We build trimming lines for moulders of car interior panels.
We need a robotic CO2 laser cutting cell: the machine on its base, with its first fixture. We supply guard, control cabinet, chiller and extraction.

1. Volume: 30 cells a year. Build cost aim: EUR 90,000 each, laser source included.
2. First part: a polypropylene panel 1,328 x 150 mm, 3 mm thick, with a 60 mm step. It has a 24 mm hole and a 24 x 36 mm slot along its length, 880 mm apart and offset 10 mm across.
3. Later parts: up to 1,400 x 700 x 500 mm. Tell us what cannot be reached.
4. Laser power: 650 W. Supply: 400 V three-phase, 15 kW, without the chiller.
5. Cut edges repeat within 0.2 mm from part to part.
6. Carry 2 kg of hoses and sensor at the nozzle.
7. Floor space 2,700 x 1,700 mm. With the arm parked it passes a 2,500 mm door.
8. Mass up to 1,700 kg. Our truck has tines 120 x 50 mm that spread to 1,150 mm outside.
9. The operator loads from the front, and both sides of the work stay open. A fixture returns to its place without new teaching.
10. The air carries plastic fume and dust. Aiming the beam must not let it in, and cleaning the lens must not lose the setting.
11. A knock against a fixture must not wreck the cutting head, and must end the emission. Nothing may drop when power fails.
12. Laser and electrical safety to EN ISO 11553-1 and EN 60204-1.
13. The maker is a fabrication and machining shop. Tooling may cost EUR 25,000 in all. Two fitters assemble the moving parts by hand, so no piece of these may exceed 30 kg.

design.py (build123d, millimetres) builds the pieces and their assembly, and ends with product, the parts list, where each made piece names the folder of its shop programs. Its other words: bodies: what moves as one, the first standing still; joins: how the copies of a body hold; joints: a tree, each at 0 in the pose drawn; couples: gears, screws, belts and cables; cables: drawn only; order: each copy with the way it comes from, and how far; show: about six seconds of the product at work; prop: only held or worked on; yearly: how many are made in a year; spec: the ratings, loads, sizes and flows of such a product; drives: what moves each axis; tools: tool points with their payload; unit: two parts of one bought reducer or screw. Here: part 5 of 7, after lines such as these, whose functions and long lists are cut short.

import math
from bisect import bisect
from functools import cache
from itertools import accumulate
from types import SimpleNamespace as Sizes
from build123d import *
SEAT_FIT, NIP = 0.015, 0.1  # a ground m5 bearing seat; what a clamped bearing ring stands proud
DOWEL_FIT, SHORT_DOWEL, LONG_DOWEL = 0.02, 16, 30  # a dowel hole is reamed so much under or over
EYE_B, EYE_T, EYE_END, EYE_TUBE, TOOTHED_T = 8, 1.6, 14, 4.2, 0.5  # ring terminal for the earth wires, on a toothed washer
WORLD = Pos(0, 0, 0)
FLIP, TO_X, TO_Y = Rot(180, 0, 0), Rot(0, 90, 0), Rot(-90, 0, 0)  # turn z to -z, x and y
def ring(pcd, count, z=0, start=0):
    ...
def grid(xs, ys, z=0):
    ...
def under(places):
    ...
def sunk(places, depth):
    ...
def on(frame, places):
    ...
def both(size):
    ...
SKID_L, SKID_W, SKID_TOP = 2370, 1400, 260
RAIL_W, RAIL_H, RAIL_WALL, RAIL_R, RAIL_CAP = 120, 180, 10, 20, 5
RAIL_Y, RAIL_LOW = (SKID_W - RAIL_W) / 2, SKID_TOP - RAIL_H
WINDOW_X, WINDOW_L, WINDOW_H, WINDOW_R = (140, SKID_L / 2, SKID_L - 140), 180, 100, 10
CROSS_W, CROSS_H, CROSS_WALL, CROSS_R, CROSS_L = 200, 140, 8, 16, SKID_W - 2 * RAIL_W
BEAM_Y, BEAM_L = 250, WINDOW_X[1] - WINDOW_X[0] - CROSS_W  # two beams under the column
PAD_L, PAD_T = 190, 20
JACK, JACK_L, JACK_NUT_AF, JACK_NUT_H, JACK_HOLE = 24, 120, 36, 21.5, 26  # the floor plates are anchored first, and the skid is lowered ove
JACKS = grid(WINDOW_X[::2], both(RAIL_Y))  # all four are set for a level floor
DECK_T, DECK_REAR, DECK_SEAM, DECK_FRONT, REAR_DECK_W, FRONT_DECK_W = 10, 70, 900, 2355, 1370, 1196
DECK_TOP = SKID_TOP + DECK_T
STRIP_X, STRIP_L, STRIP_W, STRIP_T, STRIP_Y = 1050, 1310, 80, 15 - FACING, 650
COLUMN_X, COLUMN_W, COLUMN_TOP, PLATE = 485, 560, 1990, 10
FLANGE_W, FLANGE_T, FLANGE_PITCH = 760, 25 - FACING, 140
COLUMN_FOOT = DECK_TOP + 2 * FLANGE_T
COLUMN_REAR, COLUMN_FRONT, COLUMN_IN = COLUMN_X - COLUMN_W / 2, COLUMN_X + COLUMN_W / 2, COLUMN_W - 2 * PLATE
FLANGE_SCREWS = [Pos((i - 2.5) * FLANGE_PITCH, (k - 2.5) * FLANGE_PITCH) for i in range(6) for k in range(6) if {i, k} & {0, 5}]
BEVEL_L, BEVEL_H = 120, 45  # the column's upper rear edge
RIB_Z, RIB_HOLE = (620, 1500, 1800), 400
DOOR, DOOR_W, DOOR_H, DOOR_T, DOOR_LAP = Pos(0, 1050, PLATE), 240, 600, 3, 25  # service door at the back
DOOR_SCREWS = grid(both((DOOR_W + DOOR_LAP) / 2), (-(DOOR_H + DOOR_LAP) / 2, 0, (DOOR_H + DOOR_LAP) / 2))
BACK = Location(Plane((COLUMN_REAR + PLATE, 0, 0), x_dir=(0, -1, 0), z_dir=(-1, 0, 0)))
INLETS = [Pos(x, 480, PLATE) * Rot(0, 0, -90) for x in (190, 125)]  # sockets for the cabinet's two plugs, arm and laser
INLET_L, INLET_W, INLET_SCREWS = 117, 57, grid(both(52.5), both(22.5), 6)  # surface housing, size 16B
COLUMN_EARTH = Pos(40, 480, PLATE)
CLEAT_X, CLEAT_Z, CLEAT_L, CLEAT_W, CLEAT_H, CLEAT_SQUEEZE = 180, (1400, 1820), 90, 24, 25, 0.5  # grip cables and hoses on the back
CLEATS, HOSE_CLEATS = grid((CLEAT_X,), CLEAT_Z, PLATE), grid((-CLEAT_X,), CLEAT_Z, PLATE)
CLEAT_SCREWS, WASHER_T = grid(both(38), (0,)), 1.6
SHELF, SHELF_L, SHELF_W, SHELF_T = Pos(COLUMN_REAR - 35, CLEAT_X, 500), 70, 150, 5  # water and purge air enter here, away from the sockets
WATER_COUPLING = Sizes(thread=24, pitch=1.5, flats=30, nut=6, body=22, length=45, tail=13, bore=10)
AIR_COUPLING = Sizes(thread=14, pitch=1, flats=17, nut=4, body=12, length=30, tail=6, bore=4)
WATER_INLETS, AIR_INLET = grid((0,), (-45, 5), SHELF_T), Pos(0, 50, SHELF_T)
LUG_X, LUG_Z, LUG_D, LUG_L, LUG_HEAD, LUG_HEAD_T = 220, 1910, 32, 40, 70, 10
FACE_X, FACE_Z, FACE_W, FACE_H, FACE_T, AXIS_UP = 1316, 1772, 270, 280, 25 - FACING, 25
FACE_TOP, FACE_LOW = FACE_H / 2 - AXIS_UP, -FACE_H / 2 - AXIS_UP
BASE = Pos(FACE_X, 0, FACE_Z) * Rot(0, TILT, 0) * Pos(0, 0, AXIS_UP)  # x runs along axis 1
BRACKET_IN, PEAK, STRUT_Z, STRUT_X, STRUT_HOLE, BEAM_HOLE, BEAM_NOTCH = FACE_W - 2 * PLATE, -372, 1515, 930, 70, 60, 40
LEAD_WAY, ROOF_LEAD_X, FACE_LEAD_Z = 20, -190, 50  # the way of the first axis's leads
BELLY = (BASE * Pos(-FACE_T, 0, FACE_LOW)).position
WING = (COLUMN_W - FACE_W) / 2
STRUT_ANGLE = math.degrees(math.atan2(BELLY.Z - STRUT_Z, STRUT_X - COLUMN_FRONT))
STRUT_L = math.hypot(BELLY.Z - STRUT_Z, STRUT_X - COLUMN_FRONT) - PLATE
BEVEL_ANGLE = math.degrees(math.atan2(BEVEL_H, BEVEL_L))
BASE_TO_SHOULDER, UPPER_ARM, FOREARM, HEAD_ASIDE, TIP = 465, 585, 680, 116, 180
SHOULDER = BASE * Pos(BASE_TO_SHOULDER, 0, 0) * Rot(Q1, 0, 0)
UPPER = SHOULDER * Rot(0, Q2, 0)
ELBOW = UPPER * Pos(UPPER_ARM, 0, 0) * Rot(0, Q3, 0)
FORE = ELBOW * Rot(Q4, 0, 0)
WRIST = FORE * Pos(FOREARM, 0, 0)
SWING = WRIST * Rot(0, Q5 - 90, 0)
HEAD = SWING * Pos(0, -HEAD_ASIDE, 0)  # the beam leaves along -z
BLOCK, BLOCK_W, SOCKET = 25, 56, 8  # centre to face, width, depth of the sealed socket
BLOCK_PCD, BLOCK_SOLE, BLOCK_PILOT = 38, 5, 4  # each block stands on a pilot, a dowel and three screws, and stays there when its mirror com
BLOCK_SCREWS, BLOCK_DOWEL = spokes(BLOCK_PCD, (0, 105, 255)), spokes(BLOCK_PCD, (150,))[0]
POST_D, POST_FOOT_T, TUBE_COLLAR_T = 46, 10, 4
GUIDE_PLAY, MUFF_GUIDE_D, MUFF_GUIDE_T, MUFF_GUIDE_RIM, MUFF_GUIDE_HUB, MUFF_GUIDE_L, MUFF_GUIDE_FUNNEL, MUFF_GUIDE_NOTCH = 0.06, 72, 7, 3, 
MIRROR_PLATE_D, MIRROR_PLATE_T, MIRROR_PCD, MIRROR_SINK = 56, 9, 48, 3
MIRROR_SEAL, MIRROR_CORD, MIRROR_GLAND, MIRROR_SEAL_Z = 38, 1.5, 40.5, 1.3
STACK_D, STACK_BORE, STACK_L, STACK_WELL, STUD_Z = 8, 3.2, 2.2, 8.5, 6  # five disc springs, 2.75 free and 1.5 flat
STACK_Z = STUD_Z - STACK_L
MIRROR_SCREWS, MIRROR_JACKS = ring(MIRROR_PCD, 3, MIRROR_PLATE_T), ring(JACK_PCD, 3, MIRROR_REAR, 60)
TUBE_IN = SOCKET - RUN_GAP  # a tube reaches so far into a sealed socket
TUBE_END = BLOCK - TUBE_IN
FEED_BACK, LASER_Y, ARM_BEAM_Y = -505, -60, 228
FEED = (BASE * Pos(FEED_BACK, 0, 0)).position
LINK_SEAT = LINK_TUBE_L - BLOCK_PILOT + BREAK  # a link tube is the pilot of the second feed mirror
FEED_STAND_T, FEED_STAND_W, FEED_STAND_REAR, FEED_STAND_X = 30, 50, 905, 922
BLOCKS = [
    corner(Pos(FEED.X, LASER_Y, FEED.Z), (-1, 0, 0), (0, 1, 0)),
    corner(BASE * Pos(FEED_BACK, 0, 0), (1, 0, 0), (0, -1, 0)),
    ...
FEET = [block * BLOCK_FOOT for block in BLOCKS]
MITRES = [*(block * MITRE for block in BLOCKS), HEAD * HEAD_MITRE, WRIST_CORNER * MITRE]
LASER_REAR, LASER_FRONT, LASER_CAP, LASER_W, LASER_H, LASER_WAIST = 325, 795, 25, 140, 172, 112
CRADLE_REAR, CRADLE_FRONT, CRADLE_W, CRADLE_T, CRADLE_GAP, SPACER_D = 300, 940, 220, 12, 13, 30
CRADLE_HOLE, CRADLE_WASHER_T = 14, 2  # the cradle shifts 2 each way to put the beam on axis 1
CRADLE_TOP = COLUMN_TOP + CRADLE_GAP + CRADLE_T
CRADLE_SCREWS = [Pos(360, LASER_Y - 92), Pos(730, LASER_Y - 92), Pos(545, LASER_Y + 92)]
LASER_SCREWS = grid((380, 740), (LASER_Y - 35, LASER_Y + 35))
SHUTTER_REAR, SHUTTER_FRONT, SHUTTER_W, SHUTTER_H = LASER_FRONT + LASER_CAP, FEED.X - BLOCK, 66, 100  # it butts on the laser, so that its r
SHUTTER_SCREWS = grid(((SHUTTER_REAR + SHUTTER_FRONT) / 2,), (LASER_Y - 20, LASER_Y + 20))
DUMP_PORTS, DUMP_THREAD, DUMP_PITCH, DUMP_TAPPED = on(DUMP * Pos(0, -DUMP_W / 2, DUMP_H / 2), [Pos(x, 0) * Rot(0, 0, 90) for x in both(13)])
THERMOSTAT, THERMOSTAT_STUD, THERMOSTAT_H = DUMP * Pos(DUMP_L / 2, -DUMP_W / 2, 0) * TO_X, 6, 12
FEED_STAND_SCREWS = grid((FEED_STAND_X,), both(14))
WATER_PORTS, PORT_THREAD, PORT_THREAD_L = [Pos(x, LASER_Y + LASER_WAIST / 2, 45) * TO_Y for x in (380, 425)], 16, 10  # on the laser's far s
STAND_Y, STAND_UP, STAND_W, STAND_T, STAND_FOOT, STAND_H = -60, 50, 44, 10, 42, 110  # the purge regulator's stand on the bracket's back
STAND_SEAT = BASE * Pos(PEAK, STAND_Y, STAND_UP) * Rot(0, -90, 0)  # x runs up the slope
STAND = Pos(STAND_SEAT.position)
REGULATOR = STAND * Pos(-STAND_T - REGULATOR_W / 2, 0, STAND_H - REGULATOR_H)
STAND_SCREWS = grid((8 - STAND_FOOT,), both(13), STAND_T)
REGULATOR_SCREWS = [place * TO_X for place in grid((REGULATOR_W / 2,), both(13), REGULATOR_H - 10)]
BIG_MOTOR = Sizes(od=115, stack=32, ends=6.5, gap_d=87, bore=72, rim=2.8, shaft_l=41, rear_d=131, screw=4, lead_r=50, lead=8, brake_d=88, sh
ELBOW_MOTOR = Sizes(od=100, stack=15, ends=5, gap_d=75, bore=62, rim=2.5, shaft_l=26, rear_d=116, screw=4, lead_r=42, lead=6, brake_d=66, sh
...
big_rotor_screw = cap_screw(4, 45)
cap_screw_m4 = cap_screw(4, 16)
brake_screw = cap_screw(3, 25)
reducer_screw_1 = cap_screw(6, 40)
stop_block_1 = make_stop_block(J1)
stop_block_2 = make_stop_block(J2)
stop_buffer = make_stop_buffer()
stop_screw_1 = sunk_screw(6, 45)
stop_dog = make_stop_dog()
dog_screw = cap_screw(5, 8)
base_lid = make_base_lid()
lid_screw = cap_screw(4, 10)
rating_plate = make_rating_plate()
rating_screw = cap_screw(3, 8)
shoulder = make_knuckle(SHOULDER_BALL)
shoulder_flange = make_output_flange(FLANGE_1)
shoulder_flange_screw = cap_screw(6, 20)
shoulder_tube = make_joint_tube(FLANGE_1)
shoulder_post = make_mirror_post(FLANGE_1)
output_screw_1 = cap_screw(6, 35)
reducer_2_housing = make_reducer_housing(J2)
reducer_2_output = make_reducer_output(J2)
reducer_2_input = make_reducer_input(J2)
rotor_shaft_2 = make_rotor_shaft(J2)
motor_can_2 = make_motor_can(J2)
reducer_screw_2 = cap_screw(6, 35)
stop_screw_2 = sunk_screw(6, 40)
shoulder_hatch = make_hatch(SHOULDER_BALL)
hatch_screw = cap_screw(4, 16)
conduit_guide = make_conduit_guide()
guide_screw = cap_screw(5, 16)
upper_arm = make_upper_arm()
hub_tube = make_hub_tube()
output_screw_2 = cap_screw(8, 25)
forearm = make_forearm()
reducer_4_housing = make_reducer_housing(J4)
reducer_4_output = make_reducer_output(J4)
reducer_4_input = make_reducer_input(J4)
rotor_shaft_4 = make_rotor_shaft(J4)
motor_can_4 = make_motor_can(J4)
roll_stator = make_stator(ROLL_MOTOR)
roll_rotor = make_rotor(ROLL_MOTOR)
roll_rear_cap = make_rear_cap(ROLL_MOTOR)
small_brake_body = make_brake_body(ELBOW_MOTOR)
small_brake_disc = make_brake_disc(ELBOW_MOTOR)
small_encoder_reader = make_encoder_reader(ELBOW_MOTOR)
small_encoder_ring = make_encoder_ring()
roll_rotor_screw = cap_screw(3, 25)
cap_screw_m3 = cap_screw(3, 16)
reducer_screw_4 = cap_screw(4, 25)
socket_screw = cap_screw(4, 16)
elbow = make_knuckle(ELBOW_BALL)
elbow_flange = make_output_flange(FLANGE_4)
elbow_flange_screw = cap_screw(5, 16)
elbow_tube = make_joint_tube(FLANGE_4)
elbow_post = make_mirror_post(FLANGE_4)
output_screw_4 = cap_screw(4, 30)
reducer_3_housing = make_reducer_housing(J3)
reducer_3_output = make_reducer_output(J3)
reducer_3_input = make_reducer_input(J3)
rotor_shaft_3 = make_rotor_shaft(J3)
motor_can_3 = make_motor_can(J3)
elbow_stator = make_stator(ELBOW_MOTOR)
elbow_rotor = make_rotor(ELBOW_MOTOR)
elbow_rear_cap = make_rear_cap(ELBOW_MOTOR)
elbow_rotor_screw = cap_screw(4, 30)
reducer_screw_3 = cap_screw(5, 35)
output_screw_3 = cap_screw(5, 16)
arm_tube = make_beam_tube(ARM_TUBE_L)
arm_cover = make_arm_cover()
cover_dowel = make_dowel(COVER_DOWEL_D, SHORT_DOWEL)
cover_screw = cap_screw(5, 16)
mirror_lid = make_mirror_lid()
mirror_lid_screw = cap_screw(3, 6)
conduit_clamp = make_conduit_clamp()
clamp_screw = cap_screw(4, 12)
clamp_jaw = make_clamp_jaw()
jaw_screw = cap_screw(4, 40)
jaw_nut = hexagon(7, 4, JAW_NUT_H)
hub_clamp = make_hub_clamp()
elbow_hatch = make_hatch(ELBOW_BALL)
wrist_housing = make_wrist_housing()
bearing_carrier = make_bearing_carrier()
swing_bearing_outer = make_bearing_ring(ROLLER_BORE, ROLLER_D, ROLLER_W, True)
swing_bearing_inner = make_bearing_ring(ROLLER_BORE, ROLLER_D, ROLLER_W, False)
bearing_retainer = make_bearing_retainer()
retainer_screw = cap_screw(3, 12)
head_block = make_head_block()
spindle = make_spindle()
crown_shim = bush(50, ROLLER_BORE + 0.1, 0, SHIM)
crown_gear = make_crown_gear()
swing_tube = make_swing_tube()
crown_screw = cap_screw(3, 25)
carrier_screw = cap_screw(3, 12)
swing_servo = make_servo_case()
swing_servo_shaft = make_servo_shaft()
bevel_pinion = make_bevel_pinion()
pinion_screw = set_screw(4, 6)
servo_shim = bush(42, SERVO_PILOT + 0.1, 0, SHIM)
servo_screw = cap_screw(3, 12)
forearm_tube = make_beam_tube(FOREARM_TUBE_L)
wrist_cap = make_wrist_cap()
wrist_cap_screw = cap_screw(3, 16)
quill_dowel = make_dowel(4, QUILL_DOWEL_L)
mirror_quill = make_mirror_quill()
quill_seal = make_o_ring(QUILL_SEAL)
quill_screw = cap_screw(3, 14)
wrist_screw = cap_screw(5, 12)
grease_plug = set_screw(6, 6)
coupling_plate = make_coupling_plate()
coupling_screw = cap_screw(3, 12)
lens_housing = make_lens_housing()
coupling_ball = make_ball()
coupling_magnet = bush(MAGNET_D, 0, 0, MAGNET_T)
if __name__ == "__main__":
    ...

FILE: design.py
    crash_switch = bush(SWITCH_D, 0, -SWITCH_L, 0, 0.3)
    switch_hub = make_switch_hub()
    switch_hub_screw = cap_screw(3, 12)
    hose_saddle = make_hose_saddle()
    saddle_screw = cap_screw(3, 16)
    lens_seal = make_o_ring(LENS_SEAL)
    lens = make_lens()
    lens_sleeve = make_lens_sleeve()
    cone_seal = make_o_ring(CONE_SEAL)
    centring_collar = make_centring_collar()
    cone_holder = make_cone_holder()
    lock_ring = make_lock_ring()
    gland_seal = make_o_ring(GLAND_SEAL, GLAND_CORD)
    nozzle_cone = make_nozzle_cone()
    nozzle = make_nozzle()
    centring_screw = make_cone_point_screw()
    push_in_fitting = make_push_in_fitting()
    clinch_nut_m5 = make_clinch_nut(5)
    clinch_nut_m4 = make_clinch_nut(4)
    box_strap = make_box_strap()
    strap_screw = cap_screw(6, 12)
    box_tray = make_box_tray()
    board_standoff = bush(STANDOFF_D, 3, 0, SHEET + BOARD_UP)
    grommet = make_grommet()
    box_pillar = make_pillar(5, PILLAR_L, 7)
    brake_board = make_brake_board()
    board_screw = cap_screw(3, 6)
    terminal_block = make_terminal_block()
    terminal_screw = cap_screw(4, 10)
    lead_plug = make_lead_plug()
    box_screw = cap_screw(4, 12)
    large_angle_socket = make_angle_socket(CONDUIT)
    box_hood = make_box_hood()
    box_lid = make_box_lid()
    box_lid_screw = cap_screw(4, 8)
    bulkhead_union = make_bulkhead_union()
    union_nut = hexagon(UNION_AF, UNION, UNION_NUT)
    hood_screw = cap_screw(5, 10)
    small_angle_socket = make_angle_socket(THIN_CONDUIT)
    harness_screw = cap_screw(4, 10)
    water_coupling = make_hose_coupling(WATER_COUPLING)
    water_nut = hexagon(WATER_COUPLING.flats, WATER_COUPLING.thread, WATER_COUPLING.nut)
    air_coupling = make_hose_coupling(AIR_COUPLING)
    hose_nipple = make_hose_nipple()
    fixture_base = make_fixture_base()
    fixture_web = make_fixture_web()
    end_station = make_station(NARROW_TAB, LOW_SEAT)
    high_station = make_station(NARROW_TAB, HIGH_SEAT)
    wide_station = make_station(WIDE_TAB, LOW_SEAT)
    pin_ledge = make_pin_ledge()
    locating_pin = make_locating_pin()
    fixture_dowel = make_dowel(DOWEL_D, FIXTURE_DOWEL_L)
    diamond_pin = make_diamond_pin(DOWEL_D, FIXTURE_DOWEL_L, STRIP_T)
    fixture_screw = cap_screw(10, 16)
    workpiece = make_workpiece()
    assembly = Compound(children=[
        Pos(0, -RAIL_Y, SKID_TOP - RAIL_H / 2) * side_rail,  # Side rail-1
        Pos(SKID_L, RAIL_Y, SKID_TOP - RAIL_H / 2) * Rot(0, 0, 180) * opposite_rail,  # Opposite rail-1
        *[place * cross_tube for place in [Pos(x, -CROSS_L / 2, SKID_TOP - CROSS_H / 2) * Rot(0, 0, 90) for x in WINDOW_X]],  # Cross tube
        *[place * column_beam for place in grid((WINDOW_X[0] + CROSS_W / 2,), both(BEAM_Y), SKID_TOP - CROSS_H / 2)],  # Column beam
        *[place * rail_cap for place in [end * TO_X for end in grid((0, SKID_L - RAIL_CAP), both(RAIL_Y), SKID_TOP - RAIL_H / 2)]],  # Rail cap
        *[place * foot_pad for place in grid(WINDOW_X, both(RAIL_Y), RAIL_LOW - PAD_T)],  # Foot pad
        Pos((DECK_REAR + DECK_SEAM) / 2, 0, SKID_TOP) * rear_deck,  # Rear deck-1
        Pos((DECK_SEAM + 3 + DECK_FRONT) / 2, 0, SKID_TOP) * front_deck,  # Front deck-1
        *[place * fixture_strip for place in grid((STRIP_X + STRIP_L / 2,), both(STRIP_Y), SKID_TOP)],  # Fixture strip
        Pos(COLUMN_X, 0, DECK_TOP) * column_pad,  # Column pad-1
        *[place * floor_plate for place in JACKS],  # Floor plate
        *[place * jack_screw for place in sunk(JACKS, -JACK_L - 2)],  # Jack screw
        *[place * jack_nut for place in sunk(JACKS, -RAIL_LOW - RAIL_WALL)],  # Jack nut
        *[place * jack_nut for place in sunk(JACKS, PAD_T + JACK_NUT_H - RAIL_LOW)],  # Jack nut
        Pos(COLUMN_X, 0, DECK_TOP + FLANGE_T) * column_flange,  # Column flange-1
        *[place * column_side for place in [Pos(0, y, 0) * Rot(90, 0, 0) for y in (-COLUMN_IN / 2, COLUMN_W / 2)]],  # Column side
        Pos(COLUMN_FRONT - PLATE, 0, (COLUMN_FOOT + COLUMN_TOP - PLATE) / 2) * Location(Plane.YZ) * column_front,  # Column front-1
        BACK * column_back,  # Column back-1
        *[place * column_rib for place in [Pos(COLUMN_X, 0, z) for z in RIB_Z]],  # Column rib
        Pos(0, 0, COLUMN_TOP - PLATE) * column_top,  # Column top-1
        Pos(COLUMN_REAR + BEVEL_L / 2, 0, COLUMN_TOP - BEVEL_H / 2) * Rot(0, -BEVEL_ANGLE, 0) * Pos(0, 0, -PLATE) * column_bevel,  # Column bevel-1
        *[place * lifting_lug for place in [Pos(COLUMN_X + x, side * COLUMN_W / 2, LUG_Z) * Rot(-90 * side, 0, 0) for side in (-1, 1) for x in both(LUG_X)]],  # Lifting lug
        *[place * bracket_cheek for place in [Pos(0, y, 0) * Rot(90, 0, 0) for y in (-BRACKET_IN / 2, FACE_W / 2)]],  # Bracket cheek
        BASE * TO_X * bracket_face,  # Bracket face-1
        Pos(COLUMN_FRONT, 0, STRUT_Z) * Rot(0, -STRUT_ANGLE, 0) * Pos(PLATE + STRUT_L / 2, 0, 0) * bracket_strut,  # Bracket strut-1
        Pos((STRUT_X + BELLY.X) / 2, 0, BELLY.Z) * bracket_belly,  # Bracket belly-1
        BASE * Pos((PEAK - FACE_T) / 2, 0, FACE_TOP - PLATE) * bracket_roof,  # Bracket roof-1
        BASE * Pos(PEAK, 0, 0) * TO_X * bracket_back,  # Bracket back-1
        *[place * wing_end for place in [place for z in (BELLY.Z, COLUMN_TOP - PLATE) for place in (Pos(COLUMN_FRONT, -FACE_W / 2, z + PLATE) * FLIP, Pos(COLUMN_FRONT, FACE_W / 2, z))]],  # Wing end
        *[place * wing_plate for place in [Location(Plane((COLUMN_FRONT + WING / 2, side * (FACE_W + WING) / 2, (COLUMN_TOP + BELLY.Z) / 2), x_dir=(1, -side, 0), z_dir=(-1, -side, 0))) for side in (-1, 1)]],  # Wing plate
        SHELF * coupling_shelf,  # Coupling shelf-1
        *[place * column_screw for place in on(Pos(COLUMN_X, 0, COLUMN_FOOT), FLANGE_SCREWS)],  # Column screw
        BACK * DOOR * service_door,  # Service door-1
        *[place * door_screw for place in on(BACK * DOOR * Pos(0, 0, DOOR_T), DOOR_SCREWS)],  # Door screw
        BACK * INLETS[0] * inlet_socket,  # Inlet socket-1
        BACK * INLETS[1] * laser_socket,  # Laser socket-1
        *[place * inlet_screw for place in [BACK * inlet * screw for inlet in INLETS for screw in INLET_SCREWS]],  # Inlet screw
        BACK * COLUMN_EARTH * toothed_washer,  # Toothed washer-1
        BACK * COLUMN_EARTH * Pos(0, 0, TOOTHED_T) * earth_terminal,  # Earth terminal-1
        BACK * COLUMN_EARTH * Pos(0, 0, TOOTHED_T + EYE_T) * earth_screw,  # Earth screw-1
        *[place * cable_cleat for place in on(BACK, CLEATS)],  # Cable cleat
        *[place * cable_cleat for place in [BACK * cleat * Pos(0, 0, 2 * CLEAT_H) * FLIP for cleat in CLEATS]],  # Cable cleat
        *[place * hose_cleat for place in on(BACK, HOSE_CLEATS)],  # Hose cleat
        *[place * hose_cleat for place in [BACK * cleat * Pos(0, 0, 2 * CLEAT_H) * FLIP for cleat in HOSE_CLEATS]],  # Hose cleat
        *[place * cleat_washer for place in [BACK * cleat * screw * Pos(0, 0, 2 * CLEAT_H) for cleat in CLEATS + HOSE_CLEATS for screw in CLEAT_SCREWS]],  # Cleat washer
        *[place * cleat_screw for place in [BACK * cleat * screw * Pos(0, 0, 2 * CLEAT_H + WASHER_T) for cleat in CLEATS + HOSE_CLEATS for screw in CLEAT_SCREWS]],  # Cleat screw
        Pos(0, 0, COLUMN_TOP + CRADLE_GAP) * laser_cradle,  # Laser cradle-1
        Pos(0, 0, CRADLE_TOP) * laser,  # Laser-1
        *[place * laser_end for place in [Pos(LASER_FRONT, LASER_Y, CRADLE_TOP), Pos(LASER_REAR, LASER_Y, CRADLE_TOP) * Rot(0, 0, 180)]],  # Laser end
        Pos(0, 0, CRADLE_TOP) * shutter,  # Shutter-1
        *[place * dump_elbow for place in DUMP_PORTS],  # Dump elbow
        THERMOSTAT * dump_thermostat,  # Dump thermostat-1
        Pos(SHUTTER_REAR + SEAL_GAP / 2, LASER_Y, FEED.Z) * TO_X * shutter_seal,  # Shutter seal-1
        WORLD * feed_stand,  # Feed stand-1
        *[place * cradle_spacer for place in sunk(CRADLE_SCREWS, -COLUMN_TOP)],  # Cradle spacer
        *[place * laser_screw for place in under(sunk(LASER_SCREWS + SHUTTER_SCREWS + FEED_STAND_SCREWS, CRADLE_T - CRADLE_TOP))],  # Laser screw
        *[place * cradle_washer for place in sunk(CRADLE_SCREWS, -CRADLE_TOP)],  # Cradle washer
        *[place * cradle_screw for place in sunk(CRADLE_SCREWS, -CRADLE_TOP - CRADLE_WASHER_T)],  # Cradle screw
        *[place * link_tube for place in [FEET[1] * Pos(0, 0, -LINK_SEAT), Pos(FEED.X, LASER_Y + TUBE_END, FEED.Z) * TO_Y]],  # Link tube
        *[place * mirror_block for place in BLOCKS],  # Mirror block
        *[place * lip_seal for place in SEALS],  # Lip seal
        *[place * seal_muff for place in MUFFS],  # Seal muff
        *[place * block_dowel for place in [foot * BLOCK_DOWEL * Pos(0, 0, BLOCK_SOLE - SHORT_DOWEL) for foot in BOLTED_FEET]],  # Block dowel
        *[place * block_screw for place in [foot * screw for foot in BOLTED_FEET for screw in sunk(BLOCK_SCREWS, -BLOCK_SOLE)]],  # Block screw
        *[place * mirror_plate for place in MITRES[:7]],  # Mirror plate
        *[place * mirror for place in MITRES],  # Mirror
        *[place * mirror_screw for place in [mitre * screw for mitre in MITRES[:7] for screw in sunk(MIRROR_SCREWS, MIRROR_SINK)]],  # Mirror screw
        *[place * mirror_jack for place in [mitre * jack for mitre in MITRES[:7] for jack in MIRROR_JACKS] + on(WRIST_CAP, QUILL_JACKS)],  # Mirror jack
        *[place * mirror_seal for place in sunk(MITRES[:7], -MIRROR_SEAL_Z)],  # Mirror seal
        *[place * mirror_spring for place in sunk(MITRES, -STACK_Z) + on(WRIST_CAP, QUILL_SCREWS)],  # Mirror spring
        *[place * mirror_stud for place in sunk(MITRES, -STUD_Z)],  # Mirror stud
        BASE * TO_X * tube_bush,  # Tube bush-1
        BASE * Pos(FEED_BACK + BLOCK + FEED_STAND_T - TUBE_IN, 0, 0) * TO_X * feed_tube,  # Feed tube-1
        STAND * regulator_stand,  # Regulator stand-1
        REGULATOR * purge_regulator,  # Purge regulator-1
        *[place * regulator_screw for place in on(REGULATOR, sunk(REGULATOR_SCREWS, -STAND_T))],  # Regulator screw
        *[place * stand_screw for place in on(STAND_SEAT, STAND_SCREWS)],  # Stand screw
        *[place * base_dowel for place in on(BASE * TO_X, sunk(BASE_DOWELS, DOWEL_L - 12))],  # Base dowel
        BASE * TO_X * arm_base,  # Arm base-1
        *[place * base_screw for place in on(BASE * TO_X, sunk(BASE_SCREWS, SPOT_FACE - BASE_PLATE_T))],  # Base screw
        *[place * long_dowel_6 for place in sunk([SEAT_1 * J1.seat_dowel, SEAT_2 * J2.seat_dowel], SEAT_DOWEL_IN) + sunk([OUT_1 * J1.out_dowel], OUT_DOWEL_IN)],  # Long dowel 6
        *[place * long_dowel_4 for place in sunk([SEAT_3 * J3.seat_dowel, SEAT_4 * J4.seat_dowel], SEAT_DOWEL_IN) + sunk([OUT_4 * J4.out_dowel], OUT_DOWEL_IN)],  # Long dowel 4
        OUT_1 * FLANGE_1.dowel * Pos(0, 0, -SHORT_DOWEL / 2) * short_dowel_6,  # Short dowel 6-1
        OUT_4 * FLANGE_4.dowel * Pos(0, 0, -SHORT_DOWEL / 2) * short_dowel_4,  # Short dowel 4-1
        OUT_2 * J2.out_dowel * HUB_PIN * diamond_pin_6,  # Diamond pin 6-1

        OUT_3 * J3.out_dowel * HUB_PIN * diamond_pin_4,  # Diamond pin 4-1
        SEAT_1 * Pos(0, 0, J1.flange) * stop_block_1,  # Stop block 1-1
        SEAT_2 * Pos(0, 0, J2.flange) * stop_block_2,  # Stop block 2-1
        *[place * stop_buffer for place in on(SEAT_1, J1.buffers) + on(SEAT_2, J2.buffers)],  # Stop buffer
        *[place * stop_dog for place in [OUT_1 * J1.dog, OUT_2 * J2.dog]],  # Stop dog
        *[place * dog_screw for place in dog_screws(OUT_1 * J1.dog) + dog_screws(OUT_2 * J2.dog)],  # Dog screw
        *[place * lead_plug for place in LEAD_PLUGS],  # Lead plug
        SEAT_1 * reducer_1_housing,  # Reducer 1 housing-1
        OUT_1 * reducer_1_output,  # Reducer 1 output-1
        SEAT_1 * reducer_1_input,  # Reducer 1 input-1
        SEAT_1 * rotor_shaft_1,  # Rotor shaft 1-1
        SEAT_1 * motor_can_1,  # Motor can 1-1
        SEAT_1 * Pos(0, 0, J1.stack_z) * big_stator,  # Big stator-1
        SEAT_1 * Pos(0, 0, J1.stack_z) * big_rotor,  # Big rotor-1
        SEAT_1 * Pos(0, 0, J1.cap_z) * big_rear_cap,  # Big rear cap-1
        SEAT_1 * Pos(0, 0, J1.cap_z - BEARING_W) * rotor_bearing_outer,  # Rotor bearing outer-1
        SEAT_1 * Pos(0, 0, J1.cap_z - BEARING_W) * rotor_bearing_inner,  # Rotor bearing inner-1
        SEAT_1 * Pos(0, 0, J1.cap_z - CAP_T) * big_brake_body,  # Big brake body-1
        SEAT_1 * Pos(0, 0, J1.cap_z - CAP_T) * big_brake_disc,  # Big brake disc-1
        SEAT_1 * Pos(0, 0, J1.end_z + ENCODER_L) * big_encoder_reader,  # Big encoder reader-1
        SEAT_1 * Pos(0, 0, J1.end_z + ENCODER_L) * big_encoder_ring,  # Big encoder ring-1
        *[place * big_rotor_screw for place in under(on(SEAT_1, ring(J1.in_pcd, 6, J1.in_z - BIG_MOTOR.shaft_l)))],  # Big rotor screw
        *[place * cap_screw_m4 for place in on(SEAT_1 * Pos(0, 0, J1.cap_z), cap_screws(BIG_MOTOR))],  # Cap screw M4
        SEAT_1 * Pos(0, 0, J1.cap_z) * cap_earth(BIG_MOTOR) * toothed_washer,  # Toothed washer-2
        SEAT_1 * Pos(0, 0, J1.cap_z) * cap_earth(BIG_MOTOR) * Pos(0, 0, TOOTHED_T) * earth_terminal,  # Earth terminal-2
        SEAT_1 * Pos(0, 0, J1.cap_z) * cap_earth(BIG_MOTOR) * Pos(0, 0, TOOTHED_T + EYE_T) * earth_screw,  # Earth screw-2
        *[place * brake_screw for place in on(SEAT_1 * Pos(0, 0, J1.end_z + ENCODER_L), brake_screws(BIG_MOTOR, 3 - ENCODER_L))],  # Brake screw
        *[place * reducer_screw_1 for place in on(SEAT_1, J1.screws)],  # Reducer screw 1
        *[place * stop_screw_1 for place in on(SEAT_1, J1.stop_screws)],  # Stop screw 1
        BASE * TO_X * BASE_WINDOW * base_lid,  # Base lid-1
        *[place * lid_screw for place in on(BASE * TO_X * BASE_WINDOW, sunk(SOCKET_SCREWS, SOCKET_T - LID_T))],  # Lid screw
        BASE * TO_X * RATING * rating_plate,  # Rating plate-1
        *[place * rating_screw for place in on(BASE * TO_X * RATING, sunk(RATING_SCREWS, -RATING_T))],  # Rating screw
        SHOULDER * shoulder,  # Shoulder-1
        OUT_1 * shoulder_flange,  # Shoulder flange-1
        *[place * shoulder_flange_screw for place in on(OUT_1, sunk(flange_screws(FLANGE_1), FLANGE_1.sink))],  # Shoulder flange screw
        OUT_1 * Pos(0, 0, FLANGE_1.collar) * shoulder_tube,  # Shoulder tube-1
        OUT_1 * shoulder_post,  # Shoulder post-1
        *[place * output_screw_1 for place in on(OUT_1, ring(J1.out_pcd, OUT_SCREWS, FLANGE_1.top + SPIGOT_L + POST_FOOT_T))],  # Output screw 1
        SEAT_2 * reducer_2_housing,  # Reducer 2 housing-1
        OUT_2 * reducer_2_output,  # Reducer 2 output-1
        SEAT_2 * reducer_2_input,  # Reducer 2 input-1
        SEAT_2 * rotor_shaft_2,  # Rotor shaft 2-1
        SEAT_2 * motor_can_2,  # Motor can 2-1
        SEAT_2 * Pos(0, 0, J2.stack_z) * big_stator,  # Big stator-2
        SEAT_2 * Pos(0, 0, J2.stack_z) * big_rotor,  # Big rotor-2
        SEAT_2 * Pos(0, 0, J2.cap_z) * big_rear_cap,  # Big rear cap-2
        SEAT_2 * Pos(0, 0, J2.cap_z - BEARING_W) * rotor_bearing_outer,  # Rotor bearing outer-2
        SEAT_2 * Pos(0, 0, J2.cap_z - BEARING_W) * rotor_bearing_inner,  # Rotor bearing inner-2
        SEAT_2 * Pos(0, 0, J2.cap_z - CAP_T) * big_brake_body,  # Big brake body-2
        SEAT_2 * Pos(0, 0, J2.cap_z - CAP_T) * big_brake_disc,  # Big brake disc-2
        SEAT_2 * Pos(0, 0, J2.end_z + ENCODER_L) * big_encoder_reader,  # Big encoder reader-2
        SEAT_2 * Pos(0, 0, J2.end_z + ENCODER_L) * big_encoder_ring,  # Big encoder ring-2
        *[place * big_rotor_screw for place in under(on(SEAT_2, ring(J2.in_pcd, 6, J2.in_z - BIG_MOTOR.shaft_l)))],  # Big rotor screw
        *[place * cap_screw_m4 for place in on(SEAT_2 * Pos(0, 0, J2.cap_z), cap_screws(BIG_MOTOR))],  # Cap screw M4
        SEAT_2 * Pos(0, 0, J2.cap_z) * cap_earth(BIG_MOTOR) * toothed_washer,  # Toothed washer-3
        SEAT_2 * Pos(0, 0, J2.cap_z) * cap_earth(BIG_MOTOR) * Pos(0, 0, TOOTHED_T) * earth_terminal,  # Earth terminal-3
        SEAT_2 * Pos(0, 0, J2.cap_z) * cap_earth(BIG_MOTOR) * Pos(0, 0, TOOTHED_T + EYE_T) * earth_screw,  # Earth screw-3
        *[place * brake_screw for place in on(SEAT_2 * Pos(0, 0, J2.end_z + ENCODER_L), brake_screws(BIG_MOTOR, 3 - ENCODER_L))],  # Brake screw
        *[place * reducer_screw_2 for place in on(SEAT_2, J2.screws)],  # Reducer screw 2
        *[place * stop_screw_2 for place in on(SEAT_2, J2.stop_screws)],  # Stop screw 2
        SHOULDER * SHOULDER_BALL.hatch * shoulder_hatch,  # Shoulder hatch-1
        *[place * hatch_screw for place in on(SHOULDER * SHOULDER_BALL.hatch, sunk(SHOULDER_BALL.screws, -HATCH_SEAT))],  # Hatch screw
        SHOULDER * GUIDE_AT * conduit_guide,  # Conduit guide-1
        *[place * guide_screw for place in on(SHOULDER * GUIDE_AT, sunk(GUIDE_SCREWS, -GUIDE_FLOOR))],  # Guide screw
        UPPER * TO_Y * upper_arm,  # Upper arm-1
        *[place * hub_tube for place in FEET[3:5]],  # Hub tube
        *[place * output_screw_2 for place in on(OUT_2, ring(J2.out_pcd, OUT_SCREWS, J2.out_z + ARM_WEB_TOP - ARM_WEB))],  # Output screw 2
        FORE * forearm,  # Forearm-1
        SEAT_4 * reducer_4_housing,  # Reducer 4 housing-1
        OUT_4 * reducer_4_output,  # Reducer 4 output-1
        SEAT_4 * reducer_4_input,  # Reducer 4 input-1
        SEAT_4 * rotor_shaft_4,  # Rotor shaft 4-1
        SEAT_4 * motor_can_4,  # Motor can 4-1
        SEAT_4 * Pos(0, 0, J4.stack_z) * roll_stator,  # Roll stator-1
        SEAT_4 * Pos(0, 0, J4.stack_z) * roll_rotor,  # Roll rotor-1
        SEAT_4 * Pos(0, 0, J4.cap_z) * roll_rear_cap,  # Roll rear cap-1
        SEAT_4 * Pos(0, 0, J4.cap_z - BEARING_W) * rotor_bearing_outer,  # Rotor bearing outer-3
        SEAT_4 * Pos(0, 0, J4.cap_z - BEARING_W) * rotor_bearing_inner,  # Rotor bearing inner-3
        SEAT_4 * Pos(0, 0, J4.cap_z - CAP_T) * small_brake_body,  # Small brake body-1
        SEAT_4 * Pos(0, 0, J4.cap_z - CAP_T) * small_brake_disc,  # Small brake disc-1
        SEAT_4 * Pos(0, 0, J4.end_z + ENCODER_L) * small_encoder_reader,  # Small encoder reader-1
        SEAT_4 * Pos(0, 0, J4.end_z + ENCODER_L) * small_encoder_ring,  # Small encoder ring-1
        *[place * roll_rotor_screw for place in under(on(SEAT_4, ring(J4.in_pcd, 6, J4.in_z - ROLL_MOTOR.shaft_l)))],  # Roll rotor screw
        *[place * cap_screw_m3 for place in on(SEAT_4 * Pos(0, 0, J4.cap_z), cap_screws(ROLL_MOTOR))],  # Cap screw M3
        SEAT_4 * Pos(0, 0, J4.cap_z) * cap_earth(ROLL_MOTOR) * toothed_washer,  # Toothed washer-4
        SEAT_4 * Pos(0, 0, J4.cap_z) * cap_earth(ROLL_MOTOR) * Pos(0, 0, TOOTHED_T) * earth_terminal,  # Earth terminal-4
        SEAT_4 * Pos(0, 0, J4.cap_z) * cap_earth(ROLL_MOTOR) * Pos(0, 0, TOOTHED_T + EYE_T) * earth_screw,  # Earth screw-4
        SEAT_4 * Pos(0, 0, J4.end_z) * muff_guide,  # Muff guide-1
        *[place * muff_guide_screw for place in on(SEAT_4 * Pos(0, 0, J4.end_z), brake_screws(ROLL_MOTOR, -MUFF_GUIDE_T))],  # Muff guide screw
        *[place * reducer_screw_4 for place in on(SEAT_4, ring(J4.pcd, J4.count, J4.flange))],  # Reducer screw 4
        SOCKETS[2] * conduit_socket,  # Conduit socket-1
        *[place * socket_screw for place in on(SOCKETS[2], SOCKET_SCREWS)],  # Socket screw
        SOCKETS[3] * conduit_socket,  # Conduit socket-2
        *[place * socket_screw for place in on(SOCKETS[3], SOCKET_SCREWS)],  # Socket screw
        SOCKETS[4] * conduit_socket,  # Conduit socket-3
        *[place * socket_screw for place in on(SOCKETS[4], SOCKET_SCREWS)],  # Socket screw
        ELBOW_CASTING * elbow,  # Elbow-1
        OUT_4 * elbow_flange,  # Elbow flange-1
        *[place * elbow_flange_screw for place in on(OUT_4, sunk(flange_screws(FLANGE_4), FLANGE_4.sink))],  # Elbow flange screw
        OUT_4 * Pos(0, 0, FLANGE_4.collar) * elbow_tube,  # Elbow tube-1
        OUT_4 * elbow_post,  # Elbow post-1
        *[place * output_screw_4 for place in on(OUT_4, ring(J4.out_pcd, OUT_SCREWS, FLANGE_4.top + SPIGOT_L + POST_FOOT_T))],  # Output screw 4
        SEAT_3 * reducer_3_housing,  # Reducer 3 housing-1
        OUT_3 * reducer_3_output,  # Reducer 3 output-1
        SEAT_3 * reducer_3_input,  # Reducer 3 input-1
        SEAT_3 * rotor_shaft_3,  # Rotor shaft 3-1
        SEAT_3 * motor_can_3,  # Motor can 3-1
        SEAT_3 * Pos(0, 0, J3.stack_z) * elbow_stator,  # Elbow stator-1
        SEAT_3 * Pos(0, 0, J3.stack_z) * elbow_rotor,  # Elbow rotor-1
        SEAT_3 * Pos(0, 0, J3.cap_z) * elbow_rear_cap,  # Elbow rear cap-1
        SEAT_3 * Pos(0, 0, J3.cap_z - BEARING_W) * rotor_bearing_outer,  # Rotor bearing outer-4
        SEAT_3 * Pos(0, 0, J3.cap_z - BEARING_W) * rotor_bearing_inner,  # Rotor bearing inner-4
        SEAT_3 * Pos(0, 0, J3.cap_z - CAP_T) * small_brake_body,  # Small brake body-2
        SEAT_3 * Pos(0, 0, J3.cap_z - CAP_T) * small_brake_disc,  # Small brake disc-2
        SEAT_3 * Pos(0, 0, J3.end_z + ENCODER_L) * small_encoder_reader,  # Small encoder reader-2
        SEAT_3 * Pos(0, 0, J3.end_z + ENCODER_L) * small_encoder_ring,  # Small encoder ring-2
        *[place * elbow_rotor_screw for place in under(on(SEAT_3, ring(J3.in_pcd, 6, J3.in_z - ELBOW_MOTOR.shaft_l)))],  # Elbow rotor screw
        *[place * cap_screw_m4 for place in on(SEAT_3 * Pos(0, 0, J3.cap_z), cap_screws(ELBOW_MOTOR))],  # Cap screw M4
        SEAT_3 * Pos(0, 0, J3.cap_z) * cap_earth(ELBOW_MOTOR) * toothed_washer,  # Toothed washer-5
        SEAT_3 * Pos(0, 0, J3.cap_z) * cap_earth(ELBOW_MOTOR) * Pos(0, 0, TOOTHED_T) * earth_terminal,  # Earth terminal-5
        SEAT_3 * Pos(0, 0, J3.cap_z) * cap_earth(ELBOW_MOTOR) * Pos(0, 0, TOOTHED_T + EYE_T) * earth_screw,  # Earth screw-5
        *[place * brake_screw for place in on(SEAT_3 * Pos(0, 0, J3.end_z + ENCODER_L), brake_screws(ELBOW_MOTOR, 3 - ENCODER_L))],  # Brake screw
        *[place * reducer_screw_3 for place in on(SEAT_3, ring(J3.pcd, J3.count, J3.flange))],  # Reducer screw 3
        *[place * output_screw_3 for place in on(OUT_3, ring(J3.out_pcd, OUT_SCREWS, J3.out_z + ARM_WEB_TOP - ARM_WEB - ELBOW_SINK))],  # Output screw 3
        UPPER * Pos((UPPER_ARM - ARM_TUBE_L) / 2, ARM_BEAM_Y, 0) * TO_X * arm_tube,  # Arm tube-1
        COVER * COVER_DOWELS[0] * Pos(0, 0, COVER_T - SHORT_DOWEL) * cover_dowel,  # Cover dowel-1
        COVER * COVER_DOWELS[1] * Pos(0, 0, COVER_T - SHORT_DOWEL) * Rot(0, 0, COVER_LINE + 90) * diamond_pin_6,  # Diamond pin 6-2
        COVER * arm_cover,  # Arm cover-1
        *[place * cover_screw for place in on(COVER, sunk(COVER_SCREWS, -COVER_T))],  # Cover screw
        *[place * mirror_lid for place in on(COVER, sunk(MIRROR_LIDS, -COVER_T))],  # Mirror lid
        *[place * mirror_lid_screw for place in [COVER * lid * screw for lid in sunk(MIRROR_LIDS, -COVER_T - MIRROR_LID_T) for screw in MIRROR_LID_SCREWS]],  # Mirror lid screw
        *[place * conduit_clamp for place in on(COVER, sunk(CLAMPS, -COVER_T))],  # Conduit clamp
        *[place * clamp_jaw for place in on(COVER, sunk(CLAMPS, -COVER_T))],  # Clamp jaw
        *[place * jaw_screw for place in [COVER * clamp * screw for clamp in sunk(CLAMPS, -COVER_T) for screw in JAW_SCREWS]],  # Jaw screw
        *[place * jaw_nut for place in [COVER * clamp * screw for clamp in sunk(CLAMPS, -COVER_T) for screw in sunk(JAW_SCREWS, 2 * CLAMP_RIM + JAW_NUT_H)]],  # Jaw nut
        *[place * clamp_screw for place in [COVER * clamp * screw for clamp in sunk(CLAMPS, -COVER_T) for screw in sunk(CLAMP_SCREWS, CLAMP_SINK)]],  # Clamp screw
        UPPER * TO_Y * TIE_FOOT * hub_clamp,  # Hub clamp-1
        *[place * clamp_screw for place in on(UPPER * TO_Y * TIE_FOOT, TIE_SCREWS)],  # Clamp screw
        ELBOW_CASTING * ELBOW_BALL.hatch * elbow_hatch,  # Elbow hatch-1
        *[place * hatch_screw for place in on(ELBOW_CASTING * ELBOW_BALL.hatch, sunk(ELBOW_BALL.screws, -HATCH_SEAT))],  # Hatch screw
        WRIST * wrist_housing,  # Wrist housing-1
        WRIST * SPINDLE * bearing_carrier,  # Bearing carrier-1
        WRIST * SPINDLE * Pos(0, 0, ROLLER_Z) * swing_bearing_outer,  # Swing bearing outer-1
        SWING * SPINDLE * Pos(0, 0, ROLLER_Z) * swing_bearing_inner,  # Swing bearing inner-1
        WRIST * SPINDLE * Pos(0, 0, ROLLER_Z + ROLLER_W) * bearing_retainer,  # Bearing retainer-1
        *[place * retainer_screw for place in on(WRIST * SPINDLE, ring(RING_PCD, 8, ROLLER_Z + ROLLER_W + RING_T, 22.5))],  # Retainer screw
        HEAD * head_block,  # Head block-1
        SWING * SPINDLE * spindle,  # Spindle-1
        SWING * SPINDLE * Pos(0, 0, ROLLER_Z - SHIM) * crown_shim,  # Crown shim-1
        SWING * Pos(0, SERVO_Y, 0) * SPINDLE * crown_gear,  # Crown gear-1
        SWING * SPINDLE * Pos(0, 0, SWING_COLLAR + TUBE_COLLAR_T) * swing_tube,  # Swing tube-1
        *[place * crown_screw for place in on(SWING * SPINDLE, under(ring(CROWN_PCD, 6, SWING_COLLAR)))],  # Crown screw
        *[place * carrier_screw for place in on(WRIST * SPINDLE, ring(BARREL_PCD, 4, ROLLER_Z + ROLLER_W - NIP))],  # Carrier screw
        WRIST * SERVO * swing_servo,  # Swing servo-1
        WRIST * SERVO * Rot(0, 0, 180) * swing_servo_shaft,  # Swing servo shaft-1
        WRIST * Pos(0, SERVO_Y, 0) * Rot(0, -90, 0) * bevel_pinion,  # Bevel pinion-1
        WRIST * Pos(0, SERVO_Y, 0) * Rot(0, -90, 0) * Pos(SERVO_SHAFT / 2 + 5.5, 0, PINION_SET) * TO_X * pinion_screw,  # Pinion screw-1
        WRIST * SERVO * servo_shim,  # Servo shim-1
        *[place * servo_screw for place in on(WRIST * SERVO, under(ring(SERVO_PCD, 4, -SERVO_FLANGE, 45)))],  # Servo screw
        FORE * Pos(FOREARM_TUBE_X, 0, 0) * TO_X * forearm_tube,  # Forearm tube-1
        WRIST_CAP * wrist_cap,  # Wrist cap-1
        WRIST_CAP * QUILL_DOWEL * Pos(0, 0, BLOCK_SOLE - QUILL_DOWEL_L) * quill_dowel,  # Quill dowel-1
        WRIST_CAP * mirror_quill,  # Mirror quill-1
        WRIST_CAP * Pos(0, 0, QUILL_SEAL_Z) * quill_seal,  # Quill seal-1
        *[place * quill_screw for place in on(WRIST_CAP, sunk(QUILL_SCREWS, -STACK_L))],  # Quill screw
        *[place * wrist_cap_screw for place in on(WRIST * TO_Y, ring(BARREL_PCD, 4, WRIST_W / 2 + WRIST_CAP_T))],  # Wrist cap screw
        *[place * wrist_screw for place in on(WRIST, sunk(WRIST_SCREWS, WRIST_SINK))],  # Wrist screw
        WRIST * GREASE_PORT * grease_plug,  # Grease plug-1
        HEAD * coupling_plate,  # Coupling plate-1
        *[place * coupling_screw for place in on(HEAD, sunk(COUPLING_SCREWS, COUPLING_SINK))],  # Coupling screw
        HEAD * lens_housing,  # Lens housing-1
        *[place * coupling_ball for place in on(HEAD, sunk(BALLS, BALL_SINK - BALL_D / 2))],  # Coupling ball
        *[place * coupling_magnet for place in on(HEAD, sunk(MAGNETS, MAGNET_T))],  # Coupling magnet
        *[place * crash_switch for place in on(HEAD, SWITCHES)],  # Crash switch
        HEAD * SWITCH_HUB * switch_hub,  # Switch hub-1
        *[place * switch_hub_screw for place in on(HEAD * SWITCH_HUB, sunk(SWITCH_HUB_SCREWS, SWITCH_HUB_SINK - SWITCH_HUB_T))],  # Switch hub screw
        HEAD * SADDLE * hose_saddle,  # Hose saddle-1
        *[place * saddle_screw for place in on(HEAD * SADDLE, sunk(SADDLE_SCREWS, -SADDLE_H))],  # Saddle screw
        HEAD * Pos(0, 0, LENS_Z - SEAL_GAP / 2) * lens_seal,  # Lens seal-1
        HEAD * Pos(0, 0, LENS_Z) * lens,  # Lens-1
        HEAD * lens_sleeve,  # Lens sleeve-1
        HEAD * Pos(0, 0, CONE_TOP - SEAL_GAP / 2) * cone_seal,  # Cone seal-1
        HEAD * centring_collar,  # Centring collar-1
        HEAD * cone_holder,  # Cone holder-1
        HEAD * lock_ring,  # Lock ring-1
        HEAD * Pos(0, 0, GLAND_Z) * gland_seal,  # Gland seal-1
        HEAD * nozzle_cone,  # Nozzle cone-1
        HEAD * Pos(0, 0, CONE_END) * nozzle,  # Nozzle-1
        *[place * centring_screw for place in on(HEAD, sunk(CENTRING, COLLAR_D / 2 - POINT_R - CENTRING_L))],  # Centring screw
        HEAD * GAS_PORT * push_in_fitting,  # Push-in fitting-1
        *[place * box_strap for place in [BOX * Rot(0, 0, turn) for turn in (180, 0)]],  # Box strap
        *[place * clinch_nut_m5 for place in [BOX * Rot(0, 0, turn) * nut for turn in (180, 0) for nut in under(sunk(STRAP_NUTS, STRAP_T))]],  # Clinch nut M5

        *[place * strap_screw for place in [BOX * Rot(0, 0, turn) * Pos(x, FACE_W / 2 + STRAP_T, STRAP_SCREW_Z) * TO_Y for turn in (180, 0) for x in both(STRAP_SCREW_X)]],  # Strap screw
        BOX * box_tray,  # Box tray-1
        *[place * clinch_nut_m4 for place in on(BOX, under(sunk(TRAY_NUTS, SHEET)))],  # Clinch nut M4
        *[place * board_standoff for place in on(BOX, BOARD_SCREWS)],  # Board standoff
        BOX * Pos(ROOF_LEAD_X - BOX_X, 0, 0) * grommet,  # Grommet-1
        *[place * box_pillar for place in on(BOX, sunk(PILLARS, -SHEET))],  # Box pillar
        BOX * BOX_EARTH * toothed_washer,  # Toothed washer-6
        BOX * BOX_EARTH * Pos(0, 0, TOOTHED_T) * earth_terminal,  # Earth terminal-6
        BOX * BOX_EARTH * Pos(0, 0, TOOTHED_T + EYE_T) * earth_screw,  # Earth screw-6
        BOX * Pos(0, 0, SHEET + BOARD_UP) * brake_board,  # Brake board-1
        *[place * board_screw for place in on(BOX, sunk(BOARD_SCREWS, -SHEET - BOARD_UP - BOARD_T))],  # Board screw
        BOX * TERMINALS * terminal_block,  # Terminal block-1
        *[place * terminal_screw for place in on(BOX * TERMINALS, TERMINAL_SCREWS)],  # Terminal screw
        SOCKETS[1] * conduit_socket,  # Conduit socket-4
        *[place * box_screw for place in on(SOCKETS[1], SOCKET_SCREWS)],  # Box screw
        SOCKETS[0] * large_angle_socket,  # Large angle socket-1
        *[place * box_screw for place in on(SOCKETS[0], ANGLE_SCREWS)],  # Box screw
        BOX * box_hood,  # Box hood-1
        BOX * BOX_LID * box_lid,  # Box lid-1
        *[place * box_lid_screw for place in on(BOX * BOX_LID, sunk(BOX_LID_SCREWS, -SHEET))],  # Box lid screw
        *[place * clinch_nut_m4 for place in on(BOX, under(sunk(HOOD_NUTS, SHEET)))],  # Clinch nut M4
        *[place * bulkhead_union for place in on(BOX, BOX_FITTINGS)],  # Bulkhead union
        *[place * union_nut for place in on(BOX, sunk(BOX_FITTINGS, SHEET + UNION_NUT))],  # Union nut
        *[place * hood_screw for place in on(BOX, sunk(PILLARS, -BOX_H))],  # Hood screw
        SOCKETS[5] * small_angle_socket,  # Small angle socket-1
        *[place * box_screw for place in on(SOCKETS[5], ANGLE_SCREWS)],  # Box screw
        BOX * BOX_PLUG * harness_plug,  # Harness plug-1
        *[place * harness_screw for place in on(BOX * BOX_PLUG, PLUG_SCREWS)],  # Harness screw
        *[place * water_coupling for place in on(SHELF, WATER_INLETS)],  # Water coupling
        *[place * water_nut for place in on(SHELF, sunk(WATER_INLETS, SHELF_T + WATER_COUPLING.nut))],  # Water nut
        SHELF * AIR_INLET * air_coupling,  # Air coupling-1
        SHELF * AIR_INLET * Pos(0, 0, -SHELF_T - UNION_NUT) * union_nut,  # Union nut-4
        *[place * hose_nipple for place in on(Pos(0, 0, CRADLE_TOP), WATER_PORTS)],  # Hose nipple
        Pos(FIXTURE_X, 0, FIXTURE_Z - FIXTURE_T) * fixture_base,  # Fixture base-1
        *[place * fixture_web for place in [Pos(FIXTURE_X + x - FIXTURE_T / 2, 0, FIXTURE_Z) * Location(Plane.YZ) for x in both(WEB_X)]],  # Fixture web
        *[place * end_station for place in [Pos(FIXTURE_X, y + FIXTURE_T / 2, FIXTURE_Z) * Rot(90, 0, 0) for y in STATION_Y[:1]]],  # End station
        *[place * high_station for place in [Pos(FIXTURE_X, y + FIXTURE_T / 2, FIXTURE_Z) * Rot(90, 0, 0) for y in STATION_Y[3:4]]],  # High station
        *[place * wide_station for place in [Pos(FIXTURE_X, y + FIXTURE_T / 2, FIXTURE_Z) * Rot(90, 0, 0) for y in STATION_Y[1:3] + STATION_Y[4:]]],  # Wide station
        *[place * pin_ledge for place in on(FIXTURE, sunk(PINS, FIXTURE_T - LEDGE_TOP))],  # Pin ledge
        *[place * locating_pin for place in on(FIXTURE, sunk(PINS, -LEDGE_TOP))],  # Locating pin
        Pos(FIXTURE_X, 0, SKID_TOP) * FIXTURE_DOWELS[0] * fixture_dowel,  # Fixture dowel-1
        Pos(FIXTURE_X, 0, SKID_TOP) * FIXTURE_DOWELS[1] * diamond_pin,  # Diamond pin-1
        *[place * fixture_screw for place in on(FIXTURE, FIXTURE_SCREWS)],  # Fixture screw
        FIXTURE * workpiece,  # Workpiece-1
    ])

# The ways of the seven conduits. A rib grips each at its ends and in the arm's clamps, so that every span has slack of its own. Length, and what is taut at the end of the range:
# axis 1: 610 (585), 790 (715) and 670 (620); axis 2, with the loop behind the hub: 1220 (1050); axis 3: 550 (530) and 950 (905); axis 4: 850 (775) and 880 (805)
# The controller keeps axes 3 and 4 from their ends at once, and the arm from column and box
# axes 3 and 5, from the box to the guide
LOWER_RUN = route(via("frame", SOCKETS[0], (28, 0, 36, 1, 0, 0)), via("frame", BASE, (62, -68, 97), (153, -164, 62)),
    via("shoulder", SHOULDER, (-242, -176, 79), (-228, -166, 94), (-181, -31, 160)), via("shoulder", GUIDE, (-53, -29, 42, 1, 0, 0)))
# the same with gas and purge air, on to the elbow
ELBOW_RUN = route(via("shoulder", GUIDE, (53, -29, 42, 1, 0, 0)), via("upper arm", UPPER, (-157, 87, 127)), via("upper arm", TIE, (-20, 0, 0, 0, 0, 1)),
    via("upper arm", UPPER, (-47, 240, 131), (13, 357, 87), (100, 445, -14), (103, 398, -181), (119, 221, -201)), via("upper arm", COVER * CLAMPS[0], (52, 10, -124, 0, -1, 0)),
    via("upper arm", COVER * CLAMPS[1], (52, -10, -124, 0, -1, 0)), via("upper arm", UPPER, (549, 166, -219)), via("elbow", ELBOW, (-225, 141, 64), (-222, 27, 57), (-212, 8, 64), (-172, -34, 68)),
    via("elbow", ELBOW_HATCH * HATCH_PORTS[0], (28, 0, 0, -1, 0, 0)))
# axis 4, from the box to the guide
TOP_RUN = route(via("frame", SOCKETS[5], (28, 0, 36, 1, 0, 0)), via("frame", BASE, (8, 152, 309), (36, 218, 235)),
    via("shoulder", SHOULDER, (-415, 262, 111), (-258, 138, 75)), via("shoulder", GUIDE, (-53, 29, 42, 1, 0, 0)))
# the same on to the forearm
ROLL_RUN = route(via("shoulder", GUIDE, (53, 29, 42, 1, 0, 0)), via("upper arm", UPPER, (-151, 124, 102)), via("upper arm", TIE, (20, 0, 0, 0, 0, 1)),
    via("upper arm", UPPER, (-47, 303, 110), (26, 430, 43), (85, 494, -91), (115, 399, -213), (144, 244, -197)), via("upper arm", COVER * CLAMPS[0], (52, 10, -96, 0, -1, 0)),
    via("upper arm", COVER * CLAMPS[1], (52, -10, -96, 0, -1, 0)), via("upper arm", UPPER, (480, 147, -91)), via("elbow", ELBOW, (-46, 113, 97), (4, 62, 95), (73, 52, 102), (137, 51, 179)),
    via("forearm", FORE, (143, 12, 294), (274, -77, 280)), via("forearm", SOCKETS[2], (0, 0, 26, 0, 0, -1)))
# axis 2, from the box to the guide
SHOULDER_RUN = route(via("frame", SOCKETS[1], (0, 0, 26, 0, 0, 1)), via("frame", BASE, (97, 167, 211), (98, 204, 173)),
    via("shoulder", SHOULDER, (-371, 194, 101), (-287, 135, 35)), via("shoulder", GUIDE, (-53, 0, 42, 1, 0, 0)))
# purge air, across the roll joint
PURGE_RUN = route(via("elbow", ELBOW_HATCH * HATCH_PORTS[1], (28, 0, 0, 1, 0, 0)), via("elbow", ELBOW, (3, -143, 112), (101, -250, 132)),
    via("forearm", FORE, (243, -206, 278), (325, -64, 254)), via("forearm", SOCKETS[3], (0, 0, 26, 0, 0, -1)))
# axis 5, across the roll joint
SWING_RUN = route(via("elbow", ELBOW_HATCH * HATCH_PORTS[2], (28, 0, 0, 1, 0, 0)), via("elbow", ELBOW, (5, -86, 117), (165, -155, 195), (312, -196, 252)),
    via("forearm", FORE, (397, -92, 298), (491, -23, 209)), via("forearm", SOCKETS[4], (0, 0, 26, 0, 0, -1)))
# Round the corners of the angle sockets and of the hatch's ports, and through a plug
ANGLE_WAY, PORT_WAY = ((0, 0, -4, 0, 0, 1), (0, 0, 16, 0, 0, 1), (6, 0, 30, 1, 0, 1), (20, 0, 36, 1, 0, 0)), ((0, 0, -20, 0, 0, 1), (6, 0, -6, 1, 0, 1), (20, 0, 0, 1, 0, 0))
PLUG_IN, PLUG_OUT = (0, 0, 0, 0, 0, 1), (0, 0, LEAD_PLUG_L, 0, 0, 1)
MAIN_WAY = route(via("frame", SOCKETS[0], *ANGLE_WAY), LOWER_RUN, ELBOW_RUN,
    via("elbow", ELBOW_HATCH * HATCH_PORTS[0], (20, 0, 0, -1, 0, 0), (6, 0, -6), (0, 0, -20, 0, 0, -1), (0, 0, -96, 0, 0, -1)))
GUIDE_FRONT = len(ANGLE_WAY) + len(LOWER_RUN)
# The cutting gas hose, tied to the conduit of axis 5. From the last tie it hangs in a bow outside the head to the saddle: 440 long, and 375 at most are taut over the swing.
# A loop of its own goes on to the lens housing, and lets that break away
HOSE_IN_SADDLE, LEAD_IN_SADDLE = (via("head", HEAD * SADDLE, *((x, y, d / 2, 0, 1, 0) for y in both(SADDLE_W / 2))) for x, d in SADDLE_WAYS)
GAS_RUN = route(via("elbow", ELBOW_HATCH * HOSE_PORT, (0, 0, -16, 0, 0, 1), (0, 0, 0, 0, 0, 1)),
    via("elbow", ELBOW, (-102, -112, 30), (5, -156, 117)), inside(SWING_RUN, -2.4, -13.8)[2:-1],
    via("forearm", FORE, (560, -90, 140), (605, -150, 120), (658, -200, 80)), via("head", HEAD, (-19, -49, -5)), HOSE_IN_SADDLE)
GAS_LOOP = route(HOSE_IN_SADDLE[-1:], via("head", HEAD, (-57, 41, -32), (-79, 33, -48), (-78, 12, -62)), via("head", HEAD * GAS_PORT, (0, 0, 20, 0, 0, -1), (0, 0, 4, 0, 0, -1)))

# The ways in through the two hatches and the open side of the upper arm
SHOULDER_WAY, ELBOW_WAY = ([200 * v for v in way(knuckle, 1, -1, 0)] for knuckle in (SHOULDER, ELBOW_CASTING))
COVER_WAY = [70 * v for v in way(COVER)]

product = {
    "name": "3D robotic laser cutting cell",
    "yearly": 30,
    "pieces": {
        "Side rail": {"folder": "side_rail", "material": "mild steel S235", "finish": "#2457a6 paint"},
        "Opposite rail": {"folder": "opposite_rail", "material": "mild steel S235", "finish": "#2457a6 paint"},
        "Cross tube": {"folder": "cross_tube", "material": "mild steel S235", "finish": "#2457a6 paint"},
        "Column beam": {"folder": "column_beam", "material": "mild steel S235", "finish": "#2457a6 paint"},
        "Rail cap": {"folder": "rail_cap", "material": "mild steel S235", "finish": "#2457a6 paint"},
        "Foot pad": {"folder": "foot_pad", "material": "mild steel S235", "finish": "#2457a6 paint"},
